Subject: Wheel reducer for our new mobile robot

We build mobile robots that carry loads through factories and warehouses. For the next platform we need a precision cycloidal gear reducer between each drive motor and its wheel. We expect to take 3,000 a year and want to pay no more than 900 dollars each.

The ratio is 31. Rated output is 190 N m at 50 rpm, with peaks of 570 N m and short runs at 200 rpm. The motor gives 8 N m continuously and 24 N m at peak. The wheel bolts straight to the reducer, which must carry 3 kN radially, 3 kN axially and a tilting moment of 960 N m. Lost motion at the wheel should stay under 6 arcminutes with the motor held.

The frame has a 128 mm H7 bore with a 151 mm counterbore behind it, and ten M6 threads on a 141 mm circle. The wheel hub's face lies 27 mm outboard of the counterbore's shoulder. The hub has a 24 mm pilot, 5 mm long, and nine M8 screws on an 84 mm circle: three groups 120 degrees apart, with 22 degrees between screws. Our motor adapter has a 128 mm H7 bore up to 20 mm deep, with a clear space 115 mm across behind it, and the same ten screws clamp it. It closes the motor side, where the joint must hold grease. We will cut the motor shaft's end to your drawing.

From the hub's face to the motor end, the reducer may be 95 mm long. It may weigh 7 kg. Floors are dusty and sometimes wet. Our depots must be able to take the unit out, open it and close it again without losing accuracy.

We assume a works like others in the gear trade: turning, milling, gear cutting, grinding and heat treatment in house, presses and sheet metal nearby, and suppliers for castings, forgings, mouldings, bearings and seals.

The designer's answer:

**What the wheel asks of the reducer**

At 31:1 and an assumed 85% efficiency, 190 N m needs 190 / 31 / 0.85 = 7.2 N m from the motor, and 570 N m needs 21.6 N m. The input turns at 1,550 rpm rated and 6,200 rpm at most. The wheel has no bearing of its own, so the 960 N m of tilt sizes the main bearings. The torque peak sizes the gearing.

**Splitting the ratio of 31**

A single cycloid stage with one central eccentric needs 32 pins for this ratio. On a 104 mm circle their pitch is 10.2 mm, and the eccentricity falls to about 1.0 mm. With 55% of the peak on one disc, 313 N m, its one bearing carries 313 / (1.0 × 31 mm) = 10 kN at motor speed.

I put a spur stage first. A pinion of 18 teeth drives three gears of 30, each on its own crank, and the cranks drive the discs inside 18 pins: 1 + 30/18 × 18 = 31. The pin pitch grows to 18.2 mm, which takes pins of 8 mm, and the cranks turn at 3,600 rpm at most. Equal gears with 30 pins also give 31, but bring the pitch back to 10.9 mm and the cranks to 6,000 rpm.

Module 1.25 puts the cranks 30 mm off centre. The 48 teeth of pinion and gear divide by three, so all three gears stand in the same phase. The pinion that the customer cuts has a profile shift of +0.5, the gears −0.5. Its drawing is still to be made; any thinning of its teeth adds to the lost motion.

**Discs, pins and eccentricity**

Two discs, 12 mm thick and with 17 lobes, run in opposite phase so that their orbiting forces oppose. The lobes lie a quarter pitch off the first crank bore. Turned over, the same disc is half a pitch on, so one part serves both places.

The eccentricity is 1.8 mm. Lobe tips then sweep to a radius of 48 + 2 × 1.8 = 51.6 mm inside a bore of 52 mm; at 2.0 mm practically no gap is left.

I estimate 4.6 kN on the most loaded pin at peak. Over 8 × 12 mm of groove that is 48 MPa, which ductile iron carries. The pins can therefore lie directly in the housing. A hardened insert with ground grooves would be more exact, but adds a piece and its form grinding, and the price rules it out. The grooves are fine bored within a position zone of 0.018 mm.

Discs are forged, turned, milled and case hardened in 16MnCr5, then ground on faces, bores and flanks. The least web, between a window and a hollow, is 3.0 mm. Pins are headed from 100Cr6 wire, hardened and ground.

**Cranks and gears**

At peak each crank takes 313 N m / (3 × 30 mm) = 3.5 kN from a disc. The tangential push of the pins adds up to 313 / 30.6 mm / 3 = 3.4 kN. The needle cages, K 18 × 24 × 12, see about 7 kN against some 14 kN static. They run directly on throw and disc, since rings would take metal from both.

Two 30201 tapered bearings hold each crank. The gear brings 12 N m and a tooth force of about 680 N. At 13.7 mm from the 9.4 mm neck this gives about 170 MPa nominal, against roughly 500 for case-hardened steel. Cranks are turned, hobbed, hardened and ground. Gears are broached and hobbed, and quenched on a plug that holds the splined bore.

**Carrying the wheel without a second bearing**

Two rows of 32 balls, 8 mm in diameter, stand 38 mm apart on a 106.6 mm circle. Back to back at 40 degrees, their lines of contact meet the axis 38 + 106.6 × tan 40° = 127 mm apart, so 960 N m becomes 7.5 kN on each row. Face to face the same rows would span only 51 mm.

The inner races are ground on the carrier itself. Its crank bores reach a radius of 46 mm and the races come in to 49.3 mm. Separate inner rings would have to fit into those 3.3 mm.

**A carrier in two halves**

The cranks need a bearing on both sides of the discs. The output half is a C45 forging with three pillars that pass through windows in the discs. Each window leaves 0.3 mm beyond the orbit. A forged plate closes the far side.

Half the output torque, 285 N m, crosses the joint. Six M6 screws at 15 N m give about 12.5 kN each. With friction of 0.15 at a radius of 34.5 mm they hold 390 N m, less what the bearings' preload and thrust take off the clamp. Full tilt can add 7.5 kN of side force, more than the friction left over, so the taper pins must share it. All of it would be 7.5 kN / (3 × 13.7 mm²) = 180 MPa of shear in them; what torque they take besides has still to be worked out.

Three taper pins locate the plate. Parallel pins would need clearance or an interference that wears each time a depot opens the unit; a taper seats without play again. Both halves have their races and crank bores ground as a pair, and stay together. Three M3 threads lift the plate.

**Housing, seals and grease**

The housing is sand cast in ductile iron and machined. Its two 128 mm spigots fit frame and adapter, and two M5 threads jack it out of the frame. A groove 1.6 mm deep takes an O-ring 122 × 2, which is to be packed with each unit (the parts list still lacks it), goes in with the motor adapter and is squeezed by about 0.4 mm. The wall under that groove is 3.4 mm.

A 105 × 120 × 8 lip seal with a dust lip closes the wheel side. Its lip runs at 1.1 m/s at 200 rpm. Three rubber caps close the crank bores. The unit takes about 100 g of grease at installation. No cables or hoses pass through it.

Bare, the outer faces would rust on wet floors, and the spigots could seize in the frame. Housing and output carrier therefore get 0.01 mm of electroless nickel outside, after grinding. Threads, inner faces and the seal's land from the dust lip inward are masked. The spigots are first machined 0.02 mm smaller and the recess for the hub's pilot 0.02 mm larger, so that they are h7 and H7 over the nickel. Neither the plating nor these allowances are in the model yet.

**Building and opening it**

1. Circlips, cups and the lower main bearing go on the output carrier, then the housing and its pins.
2. Discs, cranks, washers and bearings are built aside and lowered over the pillars. A timing hole in each disc shows which way up it lies.
3. A ground spacer under the upper main bearing and one on each crank set the preloads. The plate's screws draw them all up.
4. Gears go on last at the motor side, then caps and lip seal from the wheel side. The lip seal can be changed without opening the carrier.

**Check against the brief**

- Ratio 31: met, exactly.
- 190 and 570 N m: to be tested. I estimate 1,400 MPa between lobe and pin at rated torque, close to the 1,500 MPa at which pitting begins. At peak it is about 1,400 × √3 = 2,400 MPa, well past that. The buyer must say how many peaks to expect, and the pitting life must be worked out before release; if it falls short, the discs must be wider.
- 50 and 200 rpm: to be tested for heating.
- Motor torque: 7.2 and 21.6 N m needed of 8 and 24; the efficiency is to be tested.
- Wheel loads: to be tested, above all the plate's joint under full tilt and peak torque together. I estimate 2,600 MPa on the balls under full tilt, against 4,200 MPa static, which needs races of 58 HRC; the C45 carrier's drawings must call for that.
- Lost motion under 6 arcminutes: to be tested. The gear teeth give 0.6, the splines up to 1.1 and the pins an estimated 1.1, about 3 in all.
- Length 95 mm: met, 82 mm.
- Mass 7 kg: about 6 kg estimated, to be weighed.
- Frame, hub and adapter: met on the given sizes, if the edge of the adapter's bore is chamfered to clear the 0.5 mm fillet at the flange.
- Dust, water and grease: to be tested, the nickel on the outer faces included.
- Opening and closing: provided for by the taper pins and jacking threads; repeated accuracy is to be tested.
- 900 dollars: not costed; this must be done for 3,000 a year before we offer. One disc pattern, pins directly in the housing, races on the carrier and catalogue crank bearings serve it. Main bearings bought without inner rings, grinding the lobe flanks, and nickel plating with its masking work against it.

Weak spots remain. The bored grooves set much of the lost motion. The gear flanks stay as hardened, so noise needs a test. The 141 mm bolt circle leaves only 1.3 mm of flange outside each hole. The carrier halves cannot be exchanged singly.

design.py (build123d, millimetres) builds the pieces and their assembly, and ends with product, the parts list, where each made piece names the folder of its shop programs. Its other words: bodies: what moves as one, the first standing still; joins: how the copies of a body hold; joints: a tree, each at 0 in the pose drawn; flexible: thin and springy; loops: pins that close a linkage; couples: gears, screws, belts and cables; order: each copy with the way it comes from, and how far; show: about six seconds of the product at work; stands: false if it is held, hung or bolted down; mounted: what a wall, door or bench holds; part_of: the larger machine; yearly: how many are made in a year; spec: the ratings, loads, sizes and flows of such a product; tools: tool points with their payload; tolerances: datums, sizes and fits that matter, by piece.

FILE: design.py
"""Two-stage cycloidal wheel-drive reducer, ratio 31: three spur gears, three cranks, two discs, one ring of pins."""

import math

from build123d import *


def polar(radius, angle):
    return radius * math.cos(math.radians(angle)), radius * math.sin(math.radians(angle))


# Heights are above the output face.
BREAK = 0.3  # broken edges
CHAMFER = 0.5  # lead-in of bores and shaft ends
END_PLAY = 0.1  # beside each disc, pin and gear
SLIP = 0.02  # slip fits, on the diameter
PRESS = 0.015  # the journals in their bearing cones: the top of m5
SEAL_PRESS = 0.25  # the rubber cases of lip seal and caps over their H8 bores

# Housing
BODY_D = 128  # both spigots, h7
FLANGE_D = 150
HOUSING_Z0 = 1  # the output face stands proud of the housing
FLANGE_Z0, FLANGE_Z1, HOUSING_Z1 = 27, 47, 64
LEAD_L, LEAD_W = 1.2, 0.6  # lead-in of the spigots
SPIGOT_FILLET = 0.5  # blend of the upper spigot into the flange
GROOVE_D, GROOVE_W, GROOVE_Z1, GROOVE_BREAK = 124.8, 2.7, 60, 0.2  # for the host's O-ring 122 x 2
BOLT_CIRCLE, BOLTS, BOLT_HOLE = 141, 10, 6.4  # ISO 273 fine, for M6
JACK_D, JACKS = 5, 2  # M5 jacking threads
JACK_ANGLE = -180 / BOLTS
SEAT_D = 118  # main bearing seats
RING_Z0, RING_Z1 = 26, 50  # the shoulder that holds the pins
SEAL_D, SEAL_BORE, SEAL_W, SEAL_Z1 = 105, 120, 8, 10  # DIN 3760 lip seal

PINS, PIN_D, PIN_CIRCLE = 18, 8, 104
PIN_L = RING_Z1 - RING_Z0 - 2 * END_PLAY
LOBES = PINS - 1
ECCENTRICITY = 1.8
# Pins and ground discs are sorted in classes of 0.002, the pins down to 0.012 under size, and picked to suit their housing.
PIN_PLAY = 0.005  # off the pin's diameter; at these sizes the mesh has 1.1 arcmin of backlash
GROOVE_POSITION = 0.018  # across the zone that holds the axis of each pin groove
CRANK_POSITION = 0.008  # and of each throw, and each crank bore of discs and carrier
# The lobes are generated by a smaller pin on a smaller circle, so that the flanks bear and the tips stay 0.013 freer.
CIRCLE_RELIEF, PIN_RELIEF = 0.06, 0.047  # on the radius
SHORTENING = ECCENTRICITY * PINS / (PIN_CIRCLE / 2)
INFLECTION = math.acos((1 + PINS * SHORTENING**2) / (SHORTENING * (PINS + 1))) / math.tau  # in pitches from a hollow's middle
FOOT_L = 1.8  # below its inflection each flank runs straight into the hollow, and eases the pin's load off before the edge
# The hollows are narrower than a pin, so that their edges lie below where it bears.
HOLLOW_D, HOLLOW_RELIEF = 6, 0.6  # they carry no load: they are sunk as the wheel's run-out, and stay unground
HOLLOW_R = PIN_CIRCLE / 2 - ECCENTRICITY - (PIN_D - HOLLOW_D) / 2 - HOLLOW_RELIEF
LOBE_PHASE = -90 / LOBES  # a quarter pitch: turned over, the same disc is half a pitch on
DISC_T, DISC_HOLE = 12, 26
TIMING_D, TIMING_R, TIMING_ANGLE = 3, 39, 27  # the odd hole beside a disc's first crank bore
CRANKS, CRANK_R = 3, 30

# Carrier: the output half with its pillars, and the plate. They are bolted and pinned, ground as one, and stay a pair.
PILLAR_Z0 = RING_Z0
PILLAR_H = 2 * DISC_T + 3 * END_PLAY
PLATE_Z0, PLATE_Z1 = PILLAR_Z0 + PILLAR_H, 68.5
PLATE_T = PLATE_Z1 - PLATE_Z0
MID_Z = PILLAR_Z0 + PILLAR_H / 2  # between the discs
PLATE_D, PLATE_CHAMFER, CENTRE_HOLE = 104, 0.8, 24
RIM_CHAMFER = 1.5  # keeps both halves 0.7 off the pins' ends; the carrier's height scatters by 0.21
PILLAR_ANGLE = 180 / CRANKS
DOWEL_R, SCREW_R, SCREW_SPREAD = 25.5, 34.5, 9.5  # the three corners of pocket, pillar and window
POCKET_CORNER = 5.5
POCKET_DEPTH, POCKET_FILLET = 12, 0.5
PILLAR_CORNER, PILLAR_FILLET = 6, 1
WINDOW_CORNER = PILLAR_CORNER + ECCENTRICITY + 0.3
SCREW_D, SCREW_L, SCREW_HOLE, SCREW_THREAD = 6, 16, 6.6, 12  # class 12.9, at 15 N m with threadlocker
POCKET_Z0 = PLATE_Z1 - POCKET_DEPTH
DOWEL_D, DOWEL_L, DOWEL_TAPER, DOWEL_SUNK = 4, 24, 1 / 50, 3  # ISO 2339 taper pin, named by its small end
DOWEL_Z0 = PLATE_Z1 - DOWEL_SUNK - DOWEL_L
DOWEL_FIT = 0.01  # driven 0.5 past snug, the pin is so much over its seat in both halves
DOWEL_DEPTH, DOWEL_DRILL, DOWEL_DRILLED = 10, DOWEL_D - 0.2, 12  # in the pillar
LIFT_D, LIFT_R = 3, 31  # M3 jacking threads over the pillars: the plate lifts off and draws its taper pins
PILOT_D, PILOT_DEPTH, PILOT_FILLET = 24, 6, 0.8  # H7 recess that centres the wheel hub
HUB_CIRCLE, HUB_SPREAD, HUB_D, HUB_THREAD = 84, 22, 8, 11  # nine M8 for the wheel hub
THREAD_PITCH = {3: 0.5, 5: 0.8, 6: 1, 8: 1.25}
DRILL_POINT = 140

# Main bearings: angular contact, back to back; the carrier halves are their inner rings
CONTACT_ANGLE = 40
BALLS, BALL_D, BALL_CIRCLE = 32, 8, 106.6
RACE_R = 4.15  # 0.52 of the ball's diameter
RACE_OUT, RACE_RISE = polar(RACE_R - BALL_D / 2, CONTACT_ANGLE)  # from a ball's centre to that of its race, along the line of contact
RACE_CIRCLE = BALL_CIRCLE + 2 * RACE_OUT
OUTER_W, OUTER_BACK, OUTER_RIB_D = 7, 6.5, 108  # the outer ring: its width, its back from the balls' plane, its rib
CAGE_ID, CAGE_OD, CAGE_TOP = 107.4, 112.2, 5.5
MAIN_SPACER_D, MAIN_SPACER_T = SEAT_D - 0.4, 1  # ground to suit, 0.6 to 1.45, to give the preload
LOWER_BALL_Z = RING_Z0 - OUTER_BACK
UPPER_BALL_Z = RING_Z1 + MAIN_SPACER_T + OUTER_BACK
LOWER_RACE_Z, UPPER_RACE_Z = LOWER_BALL_Z + RACE_RISE, UPPER_BALL_Z - RACE_RISE

# Crank bearings
JOURNAL_D, CUP_D, TAPER_T, CONE_W, CUP_W = 12, 32, 10.75, 10, 9  # 30201
CUP_MOUTH_R, CUP_THROAT_R = 14.5, 12.3  # the cup's raceway
THROW_D, NEEDLE_BORE, NEEDLE_W, NEEDLES = 18, 24, 12, 13  # K 18 x 24 x 12, its rollers picked by class for no play
WASHER_D, WASHER_ID, WASHER_T = 26, JOURNAL_D + 0.2, 1.2
WASHER_SUNK = 0.3  # behind the carrier's faces, which alone guide the discs; a crank's height scatters by 0.24
SPACER_D, SPACER_ID, SPACER_T = CUP_D - 0.3, 26, 1  # ground to suit, 0.5 to 1.45, to give the preload
BORE_CLIP_D, BORE_CLIP_T, BORE_CLIP_W = 33.7, 1.2, 1.3  # DIN 472 32: groove, ring, groove width
CAP_W = 7
SHOULDER_Z = PILLAR_H / 2 + WASHER_SUNK  # from the crank's middle to each throw's end
CONE_Z = SHOULDER_Z + WASHER_T  # and to each cone's back
LOWER_CLIP_Z0 = MID_Z - CONE_Z - TAPER_T - BORE_CLIP_T  # each circlip bears on the far wall of its groove
UPPER_CLIP_Z1 = MID_Z + CONE_Z + TAPER_T + SPACER_T + BORE_CLIP_T

# Spur gears
MODULE, TEETH, SHIFT, BACKLASH = 1.25, 30, -0.5, 0.06
PRESSURE_ANGLE = 20
GEAR_D = MODULE * (TEETH + 2 + 2 * SHIFT)
GEAR_Z0, GEAR_W = 70, 12
RECESS_D, RECESS_DEPTH, RECESS_FILLET = 25.5, 6.5, 0.8
WEB_T = GEAR_W - RECESS_DEPTH
DOT_R, DOT_D = 14, 1.3  # timing dot; the carrier's match dots are of its size

# Crankshafts; their own heights are from the middle between the two throws
SPLINE_MODULE, SPLINE_TEETH, SPLINE_D = 1, 10, 11.8  # JIS D2001 12 x 10 x 1
SPLINE_SHIFT, SPLINE_THINNING = 1.05, 0.18  # the standard's root and flanks, from a full-depth hob
SPLINE_BORE = 10
SPLINE_PLAY = 0.03  # across a tooth; the gear is quenched on a plug, and the crank's growth takes up half
CRANK_SUNK = 3.5  # below the gear's face
CRANK_TOP = GEAR_Z0 + GEAR_W - CRANK_SUNK - MID_Z
CRANK_FOOT = -CONE_Z - CONE_W - CHAMFER
NECK_D, NECK_Z0, SPLINE_Z0 = 9.4, CONE_Z + CONE_W + CHAMFER, GEAR_Z0 - MID_Z - 2  # the hob's run-out
WAIST_D, WAIST_W = 12.6, 1.5  # grinding relief between the throws
RELIEF_D, RELIEF_W = 11.5, 1  # and at each journal's shoulder
NECK_FILLET = WAIST_W / 2
GEAR_CLIP_D, GEAR_CLIP_T, GEAR_CLIP_W = 11.4, 1, 1.1  # DIN 471 12: groove at the low end of 11.5 h11, ring, groove width
GEAR_CLIPS = (GEAR_Z0 - MID_Z - GEAR_CLIP_T, GEAR_Z0 - MID_Z + WEB_T + END_PLAY)
CENTRE_D, CENTRE_PILOT, CENTRE_DEPTH = 4.25, 2, 4  # DIN 332 A2

HOUSING_ANGLE, CRANK_ANGLE, BALL_ANGLE = -85, 276, 186
MESH_PIN = 8  # the pin that the lower disc's first hollow is timed to
CARRIER_ANGLE = (PINS * HOUSING_ANGLE + MESH_PIN * 360 - CRANK_ANGLE) / LOBES - LOBE_PHASE

UP = (Align.CENTER, Align.CENTER, Align.MIN)
DOWN = (Align.CENTER, Align.CENTER, Align.MAX)

CRANK_ANGLES = [k * 360 / CRANKS for k in range(CRANKS)]
PILLAR_ANGLES = [angle + PILLAR_ANGLE for angle in CRANK_ANGLES]
CRANK_AT = [polar(CRANK_R, angle) for angle in CRANK_ANGLES]
DOWEL_AT = [polar(DOWEL_R, angle) for angle in PILLAR_ANGLES]
SCREW_AT = [polar(SCREW_R, angle + side * SCREW_SPREAD) for angle in PILLAR_ANGLES for side in (-1, 1)]
LIFT_AT = [polar(LIFT_R, angle) for angle in PILLAR_ANGLES]
MATCH_AT = polar(SCREW_R, PILLAR_ANGLE)
TIMING_AT = polar(TIMING_R, TIMING_ANGLE)
HUB_AT = [polar(HUB_CIRCLE / 2, angle + side * HUB_SPREAD) for angle in PILLAR_ANGLES for side in (-1, 0, 1)]
PIN_AT = [polar(PIN_CIRCLE / 2, k * 360 / PINS) for k in range(PINS)]
BOLT_AT = [polar(BOLT_CIRCLE / 2, k * 360 / BOLTS) for k in range(BOLTS)]
JACK_AT = [polar(BOLT_CIRCLE / 2, JACK_ANGLE + k * 360 / JACKS) for k in range(JACKS)]


def corners(angle):
    """Corner centres of the pocket, pillar or window at that angle, anticlockwise."""
    return [polar(DOWEL_R, angle), polar(SCREW_R, angle - SCREW_SPREAD), polar(SCREW_R, angle + SCREW_SPREAD)]


def triangles(radius):
    """The three rounded triangles between the cranks."""
    with BuildSketch() as sketch:
        for angle in PILLAR_ANGLES:
            Polygon(*corners(angle), align=None)
        offset(amount=radius)
    return sketch.sketch


def half_section(*points):
    """A face of (radius, height) points, to be revolved about Z."""
    with BuildSketch(Plane.XZ) as sketch:
        Polygon(*points, align=None)
    return sketch.sketch


def inner_edges(builder, z):
    """The edges of the holes in the level faces at that height."""
    faces = [face for face in builder.faces().filter_by(Plane.XY) if abs(face.center().Z - z) < 0.01]
    return [edge for face in faces for wire in face.inner_wires() for edge in wire.edges()]


def tap_drill(d):
    return round(d - THREAD_PITCH[d], 1)


def drilled_depth(d, thread):
    """How deep the tap drill's full diameter goes under a blind thread."""
    return thread + 3 * THREAD_PITCH[d]


def blind_hole(d, depth, drill_d, drill_depth, taper=0):
    """A countersunk thread or fitted hole with its drilled end, from z = 0 downward."""
    point = drill_d / 2 / math.tan(math.radians(DRILL_POINT / 2))
    with BuildPart() as hole:
        revolve(half_section((0, 0), (d / 2 + BREAK, 0), ((d - taper * BREAK) / 2, -BREAK), ((d - taper * depth) / 2, -depth), (drill_d / 2, -depth),
                             (drill_d / 2, -drill_depth), (0, -drill_depth - point)), Axis.Z)
    return hole.part


def tapped_hole(d, thread):
    return blind_hole(d, thread, tap_drill(d), drilled_depth(d, thread))


def through_bore(d, length, lead, taper=0):
    """A bore from z = 0 upward, with a lead-in at each end."""
    r, top = d / 2, (d + taper * length) / 2
    with BuildPart() as bore:
        revolve(half_section((0, 0), (r + lead, 0), (r + taper * lead / 2, lead), (top - taper * lead / 2, length - lead),
                             (top + lead, length), (0, length)), Axis.Z)
    return bore.part


def dowel_seat(z):
    """The diameter of a taper pin's seat at that height."""
    return DOWEL_D - DOWEL_FIT + DOWEL_TAPER * (z - DOWEL_Z0)


def dot():
    """A spot-drilled mark, from z = 0 downward."""
    with BuildPart() as mark:
        Cone(0, DOT_D / 2, DOT_D / 2, align=DOWN)
    return mark.part


def half_tooth(module, teeth, shift, thinning, radius):
    """Half the angle that an involute tooth fills at that radius."""
    alpha = math.radians(PRESSURE_ANGLE)
    base = module * teeth / 2 * math.cos(alpha)
    roll = math.acos(base / max(radius, base))
    thickness = module * (math.pi / 2 + 2 * shift * math.tan(alpha)) - thinning
    return math.degrees(thickness / (module * teeth) + math.tan(alpha) - alpha - math.tan(roll) + roll)


def tooth_gap(module, teeth, shift, thinning, tip_d):
    """The gap between two involute teeth, about +X, with a round root."""
    root = module * (teeth / 2 + shift - 1.25)
    start, end = root + 0.35 * module, tip_d / 2 + 0.1
    radii = [start + (end - start) * k / 4 for k in range(5)]
    flank = [polar(r, 180 / teeth - half_tooth(module, teeth, shift, thinning, r)) for r in radii]
    with BuildSketch() as gap:
        with BuildLine():
            Spline(*flank)
            Line(flank[-1], (end + 1, 0))
            mirror(about=Plane.XZ)
            ThreePointArc(flank[0], (root, 0), (flank[0][0], -flank[0][1]))
        make_face()
    return gap.sketch


def spline_flank():
    """The involute flank of a gap in the gear's splined bore, as (radius, angle) from the bore outward."""
    radii = [SPLINE_BORE / 2 + (JOURNAL_D - SPLINE_BORE) / 2 * k / 10 for k in range(11)]
    return [(r, half_tooth(SPLINE_MODULE, SPLINE_TEETH, SPLINE_SHIFT, SPLINE_THINNING - SPLINE_PLAY, r)) for r in radii]


def spline_gap():
    """One gap of the gear's splined bore, about +X."""
    flank = [polar(r, angle) for r, angle in spline_flank()]
    with BuildSketch() as gap:
        with BuildLine():
            Line((0, 0), flank[0])
            Spline(*flank)
            mirror(about=Plane.XZ)
            ThreePointArc(flank[-1], (JOURNAL_D / 2, 0), (flank[-1][0], -flank[-1][1]))
        make_face()
    return gap.sketch


def lobe_point(angle):
    """The disc's outline: a shortened epicycloid less the pin's radius. Angle 0 is the bottom of a hollow."""
    ring, throw = Vector(polar(PIN_CIRCLE / 2 - CIRCLE_RELIEF, angle)), Vector(polar(ECCENTRICITY, PINS * angle))
    normal = (ring - throw * PINS).normalized()
    return (ring - throw - normal * (PIN_D / 2 - PIN_RELIEF)).rotate(Axis.Z, LOBE_PHASE)


def flank_foot(hollow, side):
    """Start and end of the straight foot on one side of the hollow at that angle; side = 1 is anticlockwise."""
    angle = hollow + side * INFLECTION * 360 / LOBES
    downward = (lobe_point(angle - side * 0.001) - lobe_point(angle + side * 0.001)).normalized()
    return lobe_point(angle), lobe_point(angle) + downward * FOOT_L


def make_housing():
    body, flange, seat, ring, seal = BODY_D / 2, FLANGE_D / 2, SEAT_D / 2, PIN_CIRCLE / 2, SEAL_BORE / 2
    with BuildPart() as housing:
        revolve(half_section(
            (body - LEAD_W, HOUSING_Z0), (body, HOUSING_Z0 + LEAD_L), (body, FLANGE_Z0),
            (flange - CHAMFER, FLANGE_Z0), (flange, FLANGE_Z0 + CHAMFER), (flange, FLANGE_Z1 - CHAMFER), (flange - CHAMFER, FLANGE_Z1),
            (body, FLANGE_Z1), (body, HOUSING_Z1 - LEAD_L), (body - LEAD_W, HOUSING_Z1),
            (seat + BREAK, HOUSING_Z1), (seat, HOUSING_Z1 - BREAK), (seat, RING_Z1),
            (ring + CHAMFER, RING_Z1), (ring, RING_Z1 - CHAMFER), (ring, RING_Z0), (seat, RING_Z0),
            (seat, SEAL_Z1 + BREAK), (seat + BREAK, SEAL_Z1), (seal, SEAL_Z1),
            (seal, HOUSING_Z0 + LEAD_L), (seal + LEAD_W, HOUSING_Z0)), Axis.Z)
        fillet(inner_edges(housing, FLANGE_Z1), SPIGOT_FILLET)
        # O-ring groove
        revolve(half_section((GROOVE_D / 2, GROOVE_Z1 - GROOVE_W), (flange, GROOVE_Z1 - GROOVE_W), (flange, GROOVE_Z1),
                             (GROOVE_D / 2, GROOVE_Z1)), Axis.Z, mode=Mode.SUBTRACT)
        chamfer(housing.edges(Select.LAST).filter_by(GeomType.CIRCLE).group_by(SortBy.RADIUS)[-1], GROOVE_BREAK)
        with BuildSketch(Plane.XY.offset(RING_Z0)):
            with Locations(*PIN_AT):
                Circle(PIN_D / 2)
        extrude(amount=RING_Z1 - RING_Z0, mode=Mode.SUBTRACT)
        # Bolt holes and jacking threads
        with BuildSketch(Plane.XY.offset(FLANGE_Z0)):
            with Locations(*BOLT_AT):
                Circle(BOLT_HOLE / 2)
            with Locations(*JACK_AT):
                Circle(JACK_D / 2)
        extrude(amount=FLANGE_Z1 - FLANGE_Z0, mode=Mode.SUBTRACT)
        chamfer([edge for edge in inner_edges(housing, FLANGE_Z1) if edge.radius < BOLT_HOLE], BREAK)
    return housing.part


def raceway(circle_d, z, way):
    """What is turned off a ring for its balls: the race about that circle, and the low shoulder (way = 1: above it)."""
    with BuildSketch(Plane.XZ) as race:
        with Locations((circle_d / 2, z)):
            Circle(RACE_R)
        with Locations((circle_d / 2, z + way * BALL_D / 2)):
            Rectangle(2 * RACE_R, BALL_D)
    return race.sketch


def make_output_carrier():
    land, low = SEAL_D / 2, RACE_CIRCLE / 2 - RACE_R
    with BuildPart() as carrier:
        revolve(half_section(
            (0, PILOT_DEPTH), (PILOT_D / 2, PILOT_DEPTH), (PILOT_D / 2, BREAK), (PILOT_D / 2 + BREAK, 0),
            (land - LEAD_W, 0), (land, LEAD_L), (land, LOWER_RACE_Z), (low, LOWER_RACE_Z),
            (low, PILLAR_Z0 - RIM_CHAMFER), (low - RIM_CHAMFER, PILLAR_Z0), (0, PILLAR_Z0)), Axis.Z)
        fillet(carrier.edges().filter_by_position(Axis.Z, PILOT_DEPTH - 0.01, PILOT_DEPTH + 0.01).filter_by(GeomType.CIRCLE), PILOT_FILLET)
        revolve(raceway(RACE_CIRCLE, LOWER_RACE_Z, 1), Axis.Z, mode=Mode.SUBTRACT)
        # Pillars
        extrude(Plane.XY.offset(PILLAR_Z0) * triangles(PILLAR_CORNER), PILLAR_H)
        fillet(inner_edges(carrier, PILLAR_Z0), PILLAR_FILLET)
        chamfer([edge for face in carrier.faces().group_by(Axis.Z)[-1] for edge in face.edges()], BREAK)
        # Crank bores with their circlip grooves
        with Locations(*CRANK_AT):
            add(through_bore(CUP_D, PILLAR_Z0, BREAK), mode=Mode.SUBTRACT)
            with Locations((0, 0, LOWER_CLIP_Z0)):
                Cylinder(BORE_CLIP_D / 2, BORE_CLIP_W, align=UP, mode=Mode.SUBTRACT)
        # Threads, taper seats and match dot for the plate
        with Locations((0, 0, PLATE_Z0)):
            with Locations(*SCREW_AT):
                add(tapped_hole(SCREW_D, SCREW_THREAD), mode=Mode.SUBTRACT)
            with Locations(*DOWEL_AT):
                add(blind_hole(dowel_seat(PLATE_Z0), DOWEL_DEPTH, DOWEL_DRILL, DOWEL_DRILLED, DOWEL_TAPER), mode=Mode.SUBTRACT)
            with Locations(MATCH_AT):
                add(dot(), mode=Mode.SUBTRACT)
        # Threads for the wheel hub
        with Locations(*HUB_AT):
            add(tapped_hole(HUB_D, HUB_THREAD), rotation=(180, 0, 0), mode=Mode.SUBTRACT)
    return carrier.part


def make_carrier_plate():
    rim, low, race_z = PLATE_D / 2, RACE_CIRCLE / 2 - RACE_R, UPPER_RACE_Z - PLATE_Z0
    with BuildPart() as plate:
        revolve(half_section((0, 0), (low - RIM_CHAMFER, 0), (low, RIM_CHAMFER), (low, race_z), (rim, race_z),
                             (rim, PLATE_T - PLATE_CHAMFER), (rim - PLATE_CHAMFER, PLATE_T), (0, PLATE_T)), Axis.Z)
        revolve(raceway(RACE_CIRCLE, race_z, -1), Axis.Z, mode=Mode.SUBTRACT)
        # Pockets for the screw heads
        extrude(Plane.XY.offset(PLATE_T) * triangles(POCKET_CORNER), -POCKET_DEPTH, mode=Mode.SUBTRACT)
        fillet(plate.edges().filter_by_position(Axis.Z, PLATE_T - POCKET_DEPTH - 0.01, PLATE_T - POCKET_DEPTH + 0.01), POCKET_FILLET)
        chamfer(inner_edges(plate, PLATE_T), BREAK)
        add(through_bore(CENTRE_HOLE, PLATE_T, CHAMFER), mode=Mode.SUBTRACT)
        # Crank bores with their circlip grooves
        with Locations(*CRANK_AT):
            add(through_bore(CUP_D, PLATE_T, BREAK), mode=Mode.SUBTRACT)
            with Locations((0, 0, UPPER_CLIP_Z1 - PLATE_Z0)):
                Cylinder(BORE_CLIP_D / 2, BORE_CLIP_W, align=DOWN, mode=Mode.SUBTRACT)
        with Locations(*SCREW_AT):
            Hole(SCREW_HOLE / 2)
        with Locations(*LIFT_AT):
            Hole(LIFT_D / 2)
        with Locations(*DOWEL_AT):
            add(through_bore(dowel_seat(PLATE_Z0), POCKET_Z0 - PLATE_Z0, BREAK, DOWEL_TAPER), mode=Mode.SUBTRACT)
        # Match dot, which goes over that of the pillar
        with Locations((*MATCH_AT, POCKET_Z0 - PLATE_Z0)):
            add(dot(), mode=Mode.SUBTRACT)
    return plate.part


def make_cycloid_disc():  # its flanks are ground after hardening, from the ground roller bores
    points, pitch = 36, 360 / LOBES
    with BuildPart() as disc:
        with BuildSketch():
            with BuildLine():
                for lobe in range(LOBES):
                    Polyline(*flank_foot(lobe * pitch, -1), *flank_foot(lobe * pitch, 1)[::-1])
                    Spline(*[lobe_point((lobe + INFLECTION + (1 - 2 * INFLECTION) * k / points) * pitch) for k in range(points + 1)])
            make_face()
            add(triangles(WINDOW_CORNER), mode=Mode.SUBTRACT)
        extrude(amount=DISC_T / 2, both=True)
        # Lead-in of lobes and windows
        chamfer([edge for face in disc.faces().filter_by(Plane.XY) for edge in face.edges()], CHAMFER)
        # Hollows between the lobes
        with Locations((0, 0, -DISC_T / 2)):
            with PolarLocations(HOLLOW_R, LOBES, LOBE_PHASE):
                add(through_bore(HOLLOW_D, DISC_T, CHAMFER), mode=Mode.SUBTRACT)
        Hole(DISC_HOLE / 2)
        # Timing hole: seen from the gears, the lower disc's lies anticlockwise of crank 1, and the upper disc's clockwise
        with Locations(TIMING_AT):
            Hole(TIMING_D / 2)
        # The needle rollers run directly in these bores
        with Locations(*[(x, y, -DISC_T / 2) for x, y in CRANK_AT]):
            add(through_bore(NEEDLE_BORE, DISC_T, BREAK), mode=Mode.SUBTRACT)
    return disc.part


def make_crankshaft():
    journal, spline, neck = (JOURNAL_D + PRESS) / 2, SPLINE_D / 2, NECK_D / 2
    sink = (CENTRE_D - CENTRE_PILOT) / 2 / math.tan(math.radians(30))
    with BuildPart() as crank:
        revolve(half_section(
            (0, CRANK_FOOT), (journal - CHAMFER, CRANK_FOOT), (journal, CRANK_FOOT + CHAMFER),
            (journal, NECK_Z0 - CHAMFER), (journal - CHAMFER, NECK_Z0), (neck, NECK_Z0), (neck, SPLINE_Z0), (spline, SPLINE_Z0),
            (spline, CRANK_TOP - BREAK), (spline - BREAK, CRANK_TOP), (0, CRANK_TOP)), Axis.Z)
        fillet(crank.edges().filter_by_position(Axis.Z, NECK_Z0 - 0.01, NECK_Z0 + 0.01).filter_by(GeomType.CIRCLE).sort_by(SortBy.RADIUS)[0], NECK_FILLET)
        # Two throws, opposite each other, with lead-ins for the needles and reliefs for the grinding wheel
        for way, align in ((-1, DOWN), (1, UP)):
            with Locations((0, -way * ECCENTRICITY)):
                Cylinder(THROW_D / 2, SHOULDER_Z, align=align)
            chamfer(crank.edges(Select.LAST).filter_by(GeomType.CIRCLE).group_by(Axis.Z, reverse=way > 0)[0].sort_by(SortBy.RADIUS)[-1], CHAMFER)
        with BuildSketch(Plane.XZ):
            with Locations((WAIST_D / 2, 0)):
                SlotOverall(THROW_D, WAIST_W, align=(Align.MIN, Align.CENTER))
            with Locations(*[(RELIEF_D / 2, way * (SHOULDER_Z + RELIEF_W / 2)) for way in (-1, 1)]):
                SlotOverall(THROW_D, RELIEF_W, align=(Align.MIN, Align.CENTER))
        revolve(axis=Axis.Z, mode=Mode.SUBTRACT)
        # Circlip grooves
        for z in GEAR_CLIPS:
            revolve(half_section((GEAR_CLIP_D / 2, z), (journal, z), (journal, z + GEAR_CLIP_W), (GEAR_CLIP_D / 2, z + GEAR_CLIP_W)),
                    Axis.Z, mode=Mode.SUBTRACT)
        # Spline, with a tooth in line with the lower throw: the throws are turned and ground from it
        with BuildSketch(Plane.XY.offset(SPLINE_Z0)):
            with PolarLocations(0, SPLINE_TEETH):
                add(tooth_gap(SPLINE_MODULE, SPLINE_TEETH, SPLINE_SHIFT, SPLINE_THINNING, SPLINE_D))
        extrude(amount=CRANK_TOP - SPLINE_Z0, mode=Mode.SUBTRACT)
        # Centre holes
        for z, way in ((CRANK_TOP, -1), (CRANK_FOOT, 1)):
            revolve(half_section((0, z), (CENTRE_D / 2, z), (CENTRE_PILOT / 2, z + way * sink), (CENTRE_PILOT / 2, z + way * CENTRE_DEPTH),
                                 (0, z + way * (CENTRE_DEPTH + 0.3 * CENTRE_PILOT))), Axis.Z, mode=Mode.SUBTRACT)
    return crank.part


def make_spur_gear():
    with BuildPart() as gear:
        Cylinder(GEAR_D / 2, GEAR_W, align=UP)
        chamfer(gear.edges().filter_by(GeomType.CIRCLE), BREAK)
        # Recess for the crank's end and its circlip
        with Locations((0, 0, WEB_T)):
            Cylinder(RECESS_D / 2, RECESS_DEPTH, align=UP, mode=Mode.SUBTRACT)
        fillet(gear.edges(Select.LAST).filter_by(GeomType.CIRCLE).sort_by(Axis.Z)[0], RECESS_FILLET)
        # Teeth and splined bore, in phase with each other
        with BuildSketch():
            with PolarLocations(0, TEETH):
                add(tooth_gap(MODULE, TEETH, SHIFT, BACKLASH, GEAR_D))
            Circle(SPLINE_BORE / 2)
            with PolarLocations(0, SPLINE_TEETH):
                add(spline_gap())
        extrude(amount=GEAR_W, mode=Mode.SUBTRACT)
        # Timing dot
        with Locations((DOT_R, 0, GEAR_W)):
            add(dot(), mode=Mode.SUBTRACT)
    return gear.part


def make_ring_pin():
    with BuildPart() as pin:
        Cylinder((PIN_D - PIN_PLAY) / 2, PIN_L, align=UP)
        chamfer(pin.edges().filter_by(GeomType.CIRCLE), CHAMFER)
    return pin.part


def flat_ring(outside, inside, thickness):
    with BuildPart() as ring:
        with BuildSketch():
            Circle(outside / 2)
            Circle(inside / 2, mode=Mode.SUBTRACT)
        extrude(amount=thickness)
    return ring.part


def make_crank_washer():  # keeps the needle cage on its throw
    return flat_ring(WASHER_D, WASHER_ID, WASHER_T)


def make_crank_spacer():
    return flat_ring(SPACER_D, SPACER_ID, SPACER_T)


def make_main_spacer():  # also keeps the pins in their grooves
    return flat_ring(MAIN_SPACER_D, OUTER_RIB_D, MAIN_SPACER_T)


# Bought parts


def make_main_outer_ring():
    with BuildPart() as ring:
        with Locations((0, 0, -OUTER_BACK)):
            Cylinder((SEAT_D - SLIP) / 2, OUTER_W, align=UP)
        chamfer(ring.edges().filter_by(GeomType.CIRCLE).sort_by(Axis.Z)[0], CHAMFER)
        Hole(OUTER_RIB_D / 2)
        revolve(raceway(BALL_CIRCLE - 2 * RACE_OUT, RACE_RISE, 1), Axis.Z, mode=Mode.SUBTRACT)
    return ring.part


def make_main_cage():
    inner, outer, small_ring, mark_d, mark_depth = CAGE_ID / 2, CAGE_OD / 2, 2.4, 1.5, 0.15
    foot = (BALL_CIRCLE - BALL_D) / 2 + 1
    with BuildPart() as cage:
        revolve(half_section((inner, CAGE_TOP), (inner, CAGE_TOP - 2), (foot, -CAGE_TOP + 3), (foot, -CAGE_TOP), (foot + small_ring, -CAGE_TOP),
                             (foot + small_ring, -CAGE_TOP + 2), (outer, CAGE_TOP - 3), (outer, CAGE_TOP)), Axis.Z)
        with PolarLocations(BALL_CIRCLE / 2, BALLS):
            Sphere(BALL_D / 2 + 0.05, mode=Mode.SUBTRACT)
        # Ejector marks over the bars
        with Locations((0, 0, CAGE_TOP)):
            with PolarLocations((inner + outer) / 2, BALLS, 180 / BALLS):
                Cylinder(mark_d / 2, mark_depth, align=DOWN, mode=Mode.SUBTRACT)
    return cage.part


def make_main_ball():
    with BuildPart() as ball:
        Sphere(BALL_D / 2)
    return ball.part


def make_taper_cup():  # z = 0 is the cone's back
    with BuildPart() as cup:
        revolve(half_section((CUP_MOUTH_R, TAPER_T - CUP_W), (CUP_D / 2 - BREAK, TAPER_T - CUP_W), (CUP_D / 2, TAPER_T - CUP_W + BREAK),
                             (CUP_D / 2, TAPER_T - CHAMFER), (CUP_D / 2 - CHAMFER, TAPER_T), (CUP_THROAT_R, TAPER_T)), Axis.Z)
    return cup.part


def make_taper_cone():  # with its rollers
    bore, rollers, big_r, length, start, rib = JOURNAL_D / 2, 12, 2.3, 6.4, 2.4, 10.8
    cup_angle = math.degrees(math.atan((CUP_MOUTH_R - CUP_THROAT_R) / CUP_W))
    taper = 2.2  # half the angle of a roller
    lean = cup_angle - taper
    touch_r = CUP_MOUTH_R - (start + big_r * math.sin(math.radians(lean)) - TAPER_T + CUP_W) * math.tan(math.radians(cup_angle))
    with BuildPart() as cone:
        revolve(half_section((bore + BREAK, 0), (rib, 0), (rib, start - 0.2), (rib - 0.6, start), (rib - 1.7, CONE_W - 1.2), (rib - 1.7, CONE_W),
                             (bore + BREAK, CONE_W), (bore, CONE_W - BREAK), (bore, BREAK)), Axis.Z)
        with Locations((0, 0, start)):
            with PolarLocations(touch_r - big_r * math.cos(math.radians(lean)) - SLIP / 2, rollers):
                with Locations(Rotation(0, -lean, 0)):
                    Cone(big_r, big_r - length * math.tan(math.radians(taper)), length, align=UP)
    return cone.part


def make_needle_cage():
    roller_d, pitch_r, end_ring, wall = (NEEDLE_BORE - THROW_D) / 2, (NEEDLE_BORE + THROW_D) / 4, 1.2, 1.8
    with BuildPart() as cage:
        Cylinder(pitch_r + wall / 2, NEEDLE_W)
        Hole(pitch_r - wall / 2)
        with PolarLocations(pitch_r, NEEDLES):
            Cylinder(roller_d / 2, NEEDLE_W - 2 * end_ring)
    return cage.part


def make_bore_circlip():
    groove, lug_r, lug_angle, eye = BORE_CLIP_D / 2, 2.6, 20, 2.5
    with BuildPart() as clip:
        with BuildSketch():
            Circle(groove)
            with Locations((0.7, 0)):
                Circle(groove - 2.5, mode=Mode.SUBTRACT)
            Polygon((0, 0), polar(2 * groove, -lug_angle), polar(2 * groove, lug_angle), align=None, mode=Mode.SUBTRACT)
            with Locations(*[polar(groove - lug_r - 0.2, side * lug_angle) for side in (-1, 1)]):
                Circle(lug_r)
                Circle(eye / 2, mode=Mode.SUBTRACT)
        extrude(amount=BORE_CLIP_T)
    return clip.part


def make_gear_circlip():
    groove, lug_r, lug_angle, eye = GEAR_CLIP_D / 2, 1.6, 20, 1.7
    with BuildPart() as clip:
        with BuildSketch():
            with Locations((-0.4, 0)):
                Circle(groove + 1.4)
            Circle(groove, mode=Mode.SUBTRACT)
            Polygon((0, 0), polar(2 * groove, -lug_angle), polar(2 * groove, lug_angle), align=None, mode=Mode.SUBTRACT)
            with Locations(*[polar(groove + lug_r + 0.1, side * lug_angle) for side in (-1, 1)]):
                Circle(lug_r)
                Circle(eye / 2, mode=Mode.SUBTRACT)
        extrude(amount=GEAR_CLIP_T)
    return clip.part


def make_lip_seal():  # open toward the grease, of which 100 g go in at installation; its lip is drawn 0.2 into the hardened land, its dust lip 0.1
    land, bore = SEAL_D / 2, (SEAL_BORE + SEAL_PRESS) / 2
    with BuildPart() as seal:
        revolve(half_section((land + 1.8, 0), (bore, 0), (bore, SEAL_W - CHAMFER), (bore - BREAK, SEAL_W), (bore - 1.8, SEAL_W), (bore - 1.8, 1.8),
                             (land + 2, 1.8), (land + 2.4, SEAL_W - 1.5), (land + 1, SEAL_W - 1), (land - 0.2, SEAL_W - 2.5), (land + 0.8, 2.5),
                             (land + 0.8, 1.8), (land - 0.1, 0.6), (land + 0.4, 0.2), (land + 1.3, 0.8)), Axis.Z)
    return seal.part


def make_sealing_cap():
    wall = 1.8
    with BuildPart() as cap:
        Cylinder((CUP_D + SEAL_PRESS) / 2, CAP_W, align=UP)
        chamfer(cap.edges().filter_by(GeomType.CIRCLE).sort_by(Axis.Z)[-1], CHAMFER)
        with Locations((0, 0, wall)):
            Cylinder(CUP_D / 2 - wall, CAP_W, align=UP, mode=Mode.SUBTRACT)
    return cap.part


def make_carrier_screw():
    head_d, key, socket = 10, 5, 3.3
    with BuildPart() as screw:
        Cylinder(head_d / 2, SCREW_D, align=UP)
        Cylinder(SCREW_D / 2, SCREW_L, align=DOWN)
        ends = screw.edges().filter_by(GeomType.CIRCLE).sort_by(Axis.Z)
        chamfer([ends[0], ends[-1]], CHAMFER)
        with BuildSketch(Plane.XY.offset(SCREW_D)):
            RegularPolygon(key / 2, 6, major_radius=False)
        extrude(amount=-socket, mode=Mode.SUBTRACT)
    return screw.part


def make_dowel():
    with BuildPart() as dowel:
        Cone(DOWEL_D / 2, (DOWEL_D + DOWEL_TAPER * DOWEL_L) / 2, DOWEL_L, align=UP)
        fillet(dowel.edges().filter_by(GeomType.CIRCLE), CHAMFER)
    return dowel.part

# Places
ON_HOUSING, ON_CARRIER, TURNED_OVER = Rot(0, 0, HOUSING_ANGLE), Rot(0, 0, CARRIER_ANGLE), Rot(180, 0, 0)
CRANK_AXES = [polar(CRANK_R, CARRIER_ANGLE + angle) for angle in CRANK_ANGLES]
ON_CRANKS = [Pos(x, y, MID_Z) * Rot(0, 0, CRANK_ANGLE) for x, y in CRANK_AXES]
DISC_Z = (DISC_T + END_PLAY) / 2
THROWS = [Pos(ECCENTRICITY, 0, -DISC_Z), Pos(-ECCENTRICITY, 0, DISC_Z)]
CRANK_ENDS = [TURNED_OVER, Location()]
MAIN_BEARINGS = [Pos(0, 0, LOWER_BALL_Z) * TURNED_OVER, Pos(0, 0, UPPER_BALL_Z) * Rot(0, 0, BALL_ANGLE)]
ON_BORES = [ON_CARRIER * Rot(0, 0, angle) * Pos(CRANK_R, 0) for angle in CRANK_ANGLES]

if __name__ == "__main__":
    disc, crank, gear, pin = make_cycloid_disc(), make_crankshaft(), make_spur_gear(), make_ring_pin()
    washer, spacer, cap, screw, dowel = make_crank_washer(), make_crank_spacer(), make_sealing_cap(), make_carrier_screw(), make_dowel()
    outer_ring, cage, ball = make_main_outer_ring(), make_main_cage(), make_main_ball()
    cup, cone, needles = make_taper_cup(), make_taper_cone(), make_needle_cage()
    bore_clip, gear_clip = make_bore_circlip(), make_gear_circlip()
    assembly = Compound(children=[
        ON_HOUSING * make_housing(),  # Housing-1
        ON_CARRIER * make_output_carrier(),  # Output carrier-1
        ON_CARRIER * Pos(0, 0, PLATE_Z0) * make_carrier_plate(),  # Carrier plate-1
        Pos(*polar(ECCENTRICITY, CRANK_ANGLE), MID_Z - DISC_Z) * ON_CARRIER * disc,  # Cycloid disc-1
        Pos(*polar(-ECCENTRICITY, CRANK_ANGLE), MID_Z + DISC_Z) * ON_CARRIER * TURNED_OVER * disc,  # Cycloid disc-2
        *[ON_HOUSING * Pos(x, y, RING_Z0 + END_PLAY) * pin for x, y in PIN_AT],  # Ring pin
        *[place * Rot(0, 0, -90) * crank for place in ON_CRANKS],  # Crankshaft
        *[place * Pos(0, 0, GEAR_Z0 - MID_Z) * gear for place in ON_CRANKS],  # Spur gear
        *[place * Pos(0, 0, z) * gear_clip for z in GEAR_CLIPS for place in ON_CRANKS],  # Gear circlip
        *[place * throw * needles for throw in THROWS for place in ON_CRANKS],  # Needle cage
        *[place * end * Pos(0, 0, SHOULDER_Z) * washer for end in CRANK_ENDS for place in ON_CRANKS],  # Crank washer
        *[place * end * Pos(0, 0, CONE_Z) * cone for end in CRANK_ENDS for place in ON_CRANKS],  # Taper cone
        *[place * end * Pos(0, 0, CONE_Z) * cup for end in CRANK_ENDS for place in ON_CRANKS],  # Taper cup
        *[place * Pos(0, 0, MID_Z + CONE_Z + TAPER_T) * spacer for place in ON_BORES],  # Crank spacer
        *[place * Pos(0, 0, z) * bore_clip for z in (LOWER_CLIP_Z0, UPPER_CLIP_Z1 - BORE_CLIP_T) for place in ON_BORES],  # Bore circlip
        *[place * Pos(0, 0, CHAMFER) * cap for place in ON_BORES],  # Sealing cap
        *[place * outer_ring for place in MAIN_BEARINGS],  # Main outer ring
        *[place * cage for place in MAIN_BEARINGS],  # Main cage
        *[place * Pos(*polar(BALL_CIRCLE / 2, k * 360 / BALLS)) * ball for place in MAIN_BEARINGS for k in range(BALLS)],  # Main ball
        Pos(0, 0, RING_Z1) * make_main_spacer(),  # Main spacer-1
        Pos(0, 0, SEAL_Z1 - SEAL_W) * make_lip_seal(),  # Lip seal-1
        *[ON_CARRIER * Pos(x, y, POCKET_Z0) * screw for x, y in SCREW_AT],  # Carrier screw
        *[ON_CARRIER * Pos(x, y, DOWEL_Z0) * dowel for x, y in DOWEL_AT],  # Dowel
    ])


def copies(piece, *numbers):
    return [f"{piece}-{number}" for number in numbers]


def main_bearing(number):
    return [f"Main outer ring-{number}", f"Main cage-{number}", *copies("Main ball", *range((number - 1) * BALLS + 1, number * BALLS + 1))]


def throw_axis(crank_number, disc_number):
    return list((ON_CRANKS[crank_number - 1] * THROWS[disc_number - 1]).position)


def positions(zone, d, points):
    """The position tolerance of the round faces whose axes pass through those points."""
    return {"features": [{"at": list(point), "d": d, "position": zone} for point in points]}


Z, FROM_ABOVE, FROM_BELOW = [0, 0, 1], {"from": [0, 0, 1]}, {"from": [0, 0, -1]}
LOWER, UPPER = (1, 2, 3), (4, 5, 6)  # copies at the cranks' two ends
RATED_TORQUE, PEAK_TORQUE, TILTING_MOMENT = 190, 570, 960
WHEEL_LOAD, EFFICIENCY = 3000, 0.85
DISCS = {1: "lower disc", 2: "upper disc"}
MAIN_BEARING = f"angular contact ball bearing 98.6x118x12, {CONTACT_ANGLE} degrees, without inner ring"
TAPER_BEARING = "tapered roller bearing 30201 12x32x10.75"

product = {
    "name": "Two-stage cycloidal wheel-drive reducer, ratio 31",
    "yearly": 3000,
    "pieces": {
        "Housing": {"folder": "housing", "material": "ductile iron", "finish": "steel"},
        "Output carrier": {"folder": "output_carrier", "material": "steel C45", "finish": "steel"},
        "Carrier plate": {"folder": "carrier_plate", "material": "steel C45", "finish": "steel"},
        "Cycloid disc": {"folder": "cycloid_disc", "material": "case-hardening steel 16MnCr5", "finish": "steel"},
        "Crankshaft": {"folder": "crankshaft", "material": "case-hardening steel 16MnCr5", "finish": "steel"},
        "Spur gear": {"folder": "spur_gear", "material": "case-hardening steel 16MnCr5", "finish": "steel"},
        "Ring pin": {"folder": "ring_pin", "material": "bearing steel 100Cr6", "finish": "steel"},
        "Crank washer": {"folder": "crank_washer", "material": "spring steel", "finish": "steel"},
        "Crank spacer": {"folder": "crank_spacer", "material": "spring steel", "finish": "steel"},
        "Main spacer": {"folder": "main_spacer", "material": "spring steel", "finish": "steel"},
        "Main outer ring": {"bought": MAIN_BEARING, "material": "bearing steel 100Cr6", "finish": "steel"},
        "Main cage": {"bought": MAIN_BEARING, "material": "PA6-GF30", "finish": "dark grey plastic"},
        "Main ball": {"bought": MAIN_BEARING, "material": "bearing steel 100Cr6", "finish": "chrome"},
        "Taper cone": {"bought": TAPER_BEARING, "material": "bearing steel 100Cr6", "finish": "steel"},
        "Taper cup": {"bought": TAPER_BEARING, "material": "bearing steel 100Cr6", "finish": "steel"},
        "Needle cage": {"bought": "needle roller bearing, roller and cage assembly K 18x24x12", "material": "bearing steel 100Cr6", "finish": "steel"},
        "Bore circlip": {"bought": "circlip DIN 472 32x1.2", "material": "spring steel", "finish": "blackened steel", "flexible": True},
        "Gear circlip": {"bought": "circlip DIN 471 12x1", "material": "spring steel", "finish": "blackened steel", "flexible": True},
        "Lip seal": {"bought": "radial shaft lip seal with dust lip DIN 3760 AS 105x120x8 NBR", "material": "rubber NBR", "finish": "black rubber"},
        "Sealing cap": {"bought": "end cap seal 32x7 NBR", "material": "rubber NBR", "finish": "black rubber"},
        "Carrier screw": {"bought": f"ISO4762 M{SCREW_D}x{SCREW_L}", "finish": "blackened steel"},
        "Dowel": {"bought": f"taper dowel pin ISO 2339 A {DOWEL_D} x {DOWEL_L}, hardened and ground", "material": "steel C45", "finish": "steel"},
    },
    "tolerances": {
        "Housing": positions(GROOVE_POSITION, PIN_D, [(x, y, MID_Z) for x, y in PIN_AT]),
        "Output carrier": positions(CRANK_POSITION, CUP_D, [(x, y, PILLAR_Z0 - CUP_W) for x, y in CRANK_AT]),
        "Carrier plate": positions(CRANK_POSITION, CUP_D, [(x, y, CUP_W) for x, y in CRANK_AT]),
        "Cycloid disc": positions(CRANK_POSITION, NEEDLE_BORE, [(x, y, 0) for x, y in CRANK_AT]),
        "Crankshaft": positions(CRANK_POSITION, THROW_D, [(0, -way * ECCENTRICITY, way * DISC_Z) for way in (-1, 1)]),
    },
    "bodies": {
        "housing": ["Housing-1"],
        "carrier": ["Output carrier-1", "Carrier plate-1", *copies("Carrier screw", *LOWER, *UPPER), *copies("Dowel", *LOWER),
                    *copies("Taper cup", *LOWER, *UPPER), *copies("Bore circlip", *LOWER, *UPPER), *copies("Crank spacer", *LOWER),
                    *copies("Sealing cap", *LOWER)],
        **{f"crank {k}": [f"Crankshaft-{k}", f"Spur gear-{k}", *(name for piece in ("Gear circlip", "Needle cage", "Crank washer", "Taper cone")
                                                                 for name in copies(piece, k, k + CRANKS))] for k in LOWER},
        **{body: [f"Cycloid disc-{number}"] for number, body in DISCS.items()},
    },
    "joins": [
        ["Lip seal-1", "Housing-1", "press"],
        *[[f"Sealing cap-{k}", "Output carrier-1", "press"] for k in LOWER],
        *[[f"Dowel-{k}", half, "press"] for k in LOWER for half in ("Output carrier-1", "Carrier plate-1")],
        *[[f"Taper cone-{k + end}", f"Crankshaft-{k}", "press"] for k in LOWER for end in (0, CRANKS)],
        *[[f"Gear circlip-{k + end}", f"Crankshaft-{k}", "snap"] for k in LOWER for end in (0, CRANKS)],
        *[[f"Bore circlip-{k}", "Output carrier-1", "snap"] for k in LOWER],
        *[[f"Bore circlip-{k}", "Carrier plate-1", "snap"] for k in UPPER],
    ],
    "joints": [
        {"name": "output", "type": "hinge", "on": "housing", "moves": "carrier", "at": [0, 0, MID_Z], "axis": Z},
        *[{"name": f"crank {k}", "type": "hinge", "on": "carrier", "moves": f"crank {k}", "at": [*CRANK_AXES[k - 1], MID_Z], "axis": Z} for k in LOWER],
        *[{"name": body, "type": "hinge", "on": "crank 1", "moves": body, "at": throw_axis(1, number), "axis": Z} for number, body in DISCS.items()],
    ],
    "loops": [{"between": [body, f"crank {k}"], "at": throw_axis(k, number), "axis": Z} for number, body in DISCS.items() for k in LOWER[1:]],
    # Each turn of the cranks moves the discs, and with them the carrier, back by one pin.
    "couples": [{"follows": "output", "drive": "crank 1", "ratio": -1 / PINS, "between": ["Cycloid disc-1", "Ring pin-1"]}],
    "order": [
        {"put": ["Output carrier-1"]},
        {"put": copies("Bore circlip", *LOWER), **FROM_ABOVE, "travel": 45},
        {"put": copies("Taper cup", *LOWER), **FROM_ABOVE, "travel": 55},
        {"put": main_bearing(1), **FROM_ABOVE, "travel": 40},
        {"put": ["Housing-1"], **FROM_ABOVE, "travel": 60},
        {"put": copies("Ring pin", *range(1, PINS + 1)), **FROM_ABOVE, "travel": 90},
        # Each disc's timing hole shows that it lies the right way up before the cones go on
        {"group": "crank module", "steps": [
            {"put": ["Cycloid disc-1"]},
            {"put": copies("Needle cage", *LOWER), **FROM_ABOVE, "travel": 20},
            {"put": copies("Crankshaft", *LOWER), **FROM_ABOVE, "travel": 30},
            {"put": copies("Needle cage", *UPPER), **FROM_ABOVE, "travel": 45},
            {"put": ["Cycloid disc-2"], **FROM_ABOVE, "travel": 45},
            {"put": copies("Crank washer", *UPPER), **FROM_ABOVE, "travel": 50},
            {"put": copies("Taper cone", *UPPER) + copies("Taper cup", *UPPER), **FROM_ABOVE, "travel": 55},
            {"put": copies("Crank washer", *LOWER), **FROM_BELOW, "travel": 15},
            {"put": copies("Taper cone", *LOWER), **FROM_BELOW, "travel": 15},
        ]},
        {"put": ["@crank module"], **FROM_ABOVE, "travel": 110},
        {"put": ["Main spacer-1"], **FROM_ABOVE, "travel": 165},
        {"put": main_bearing(2), **FROM_ABOVE, "travel": 175},
        {"put": copies("Crank spacer", *LOWER), **FROM_ABOVE, "travel": 180},
        # The plate comes with its circlips in, so that its screws draw up both preloads
        {"group": "plate", "steps": [{"put": ["Carrier plate-1"]}, {"put": copies("Bore circlip", *UPPER), **FROM_ABOVE, "travel": 10}]},
        {"put": ["@plate"], **FROM_ABOVE, "travel": 198},
        # The taper pins centre the plate while it is drawn down, and are driven home after the screws are tight
        {"put": copies("Dowel", *LOWER), **FROM_ABOVE, "travel": 230},
        {"put": copies("Carrier screw", *LOWER, *UPPER), **FROM_ABOVE, "travel": 225},
        {"put": copies("Gear circlip", *LOWER), **FROM_ABOVE, "travel": 220},
        {"put": copies("Spur gear", *LOWER), **FROM_ABOVE, "travel": 230},
        {"put": copies("Gear circlip", *UPPER), **FROM_ABOVE, "travel": 245},
        {"put": copies("Sealing cap", *LOWER), **FROM_BELOW, "travel": 12},
        {"put": ["Lip seal-1"], **FROM_BELOW, "travel": 15},
    ],
    "show": [{"move": {"crank 1": 360}, "seconds": 2, "steady": True}, {"move": {"crank 1": 180 * PINS}, "seconds": 4, "steady": True}],
    "stands": False,
    "mounted": ["Housing-1"],
    "part_of": "wheel drive of a mobile robot",
    "tools": [{"on": "Output carrier-1", "at": [0, 0, 0], "payload_kg": WHEEL_LOAD / 10}],  # the wheel's share of the vehicle
    "spec": {
        "size": [FLANGE_D, FLANGE_D, GEAR_Z0 + GEAR_W],
        "grams": 6000,
        "mates": [["Housing-1", f"PCD {BOLT_CIRCLE}"], ["Output carrier-1", f"PCD {HUB_CIRCLE}"]],
        "loads": [{"joint": "output", "newton_metres": PEAK_TORQUE},
                  {"on": "Output carrier-1", "newtons": WHEEL_LOAD, "way": [1, 0, 0], "at": [0, 0, 0]},
                  {"on": "Output carrier-1", "newtons": WHEEL_LOAD, "way": Z, "at": [0, 0, 0]},
                  # The wheel's tilting moment, as a side force at its lever arm
                  {"on": "Output carrier-1", "newtons": WHEEL_LOAD, "way": Z, "at": [TILTING_MOMENT * 1000 / WHEEL_LOAD, 0, 0]}],
        "work": [{"drive": "crank 1", "by": "motor", "out": "output", "travel": 360 / PINS, "newtons": RATED_TORQUE * 1000,
                  "rated": round(RATED_TORQUE * 1000 / PINS / EFFICIENCY)}],
    },
}
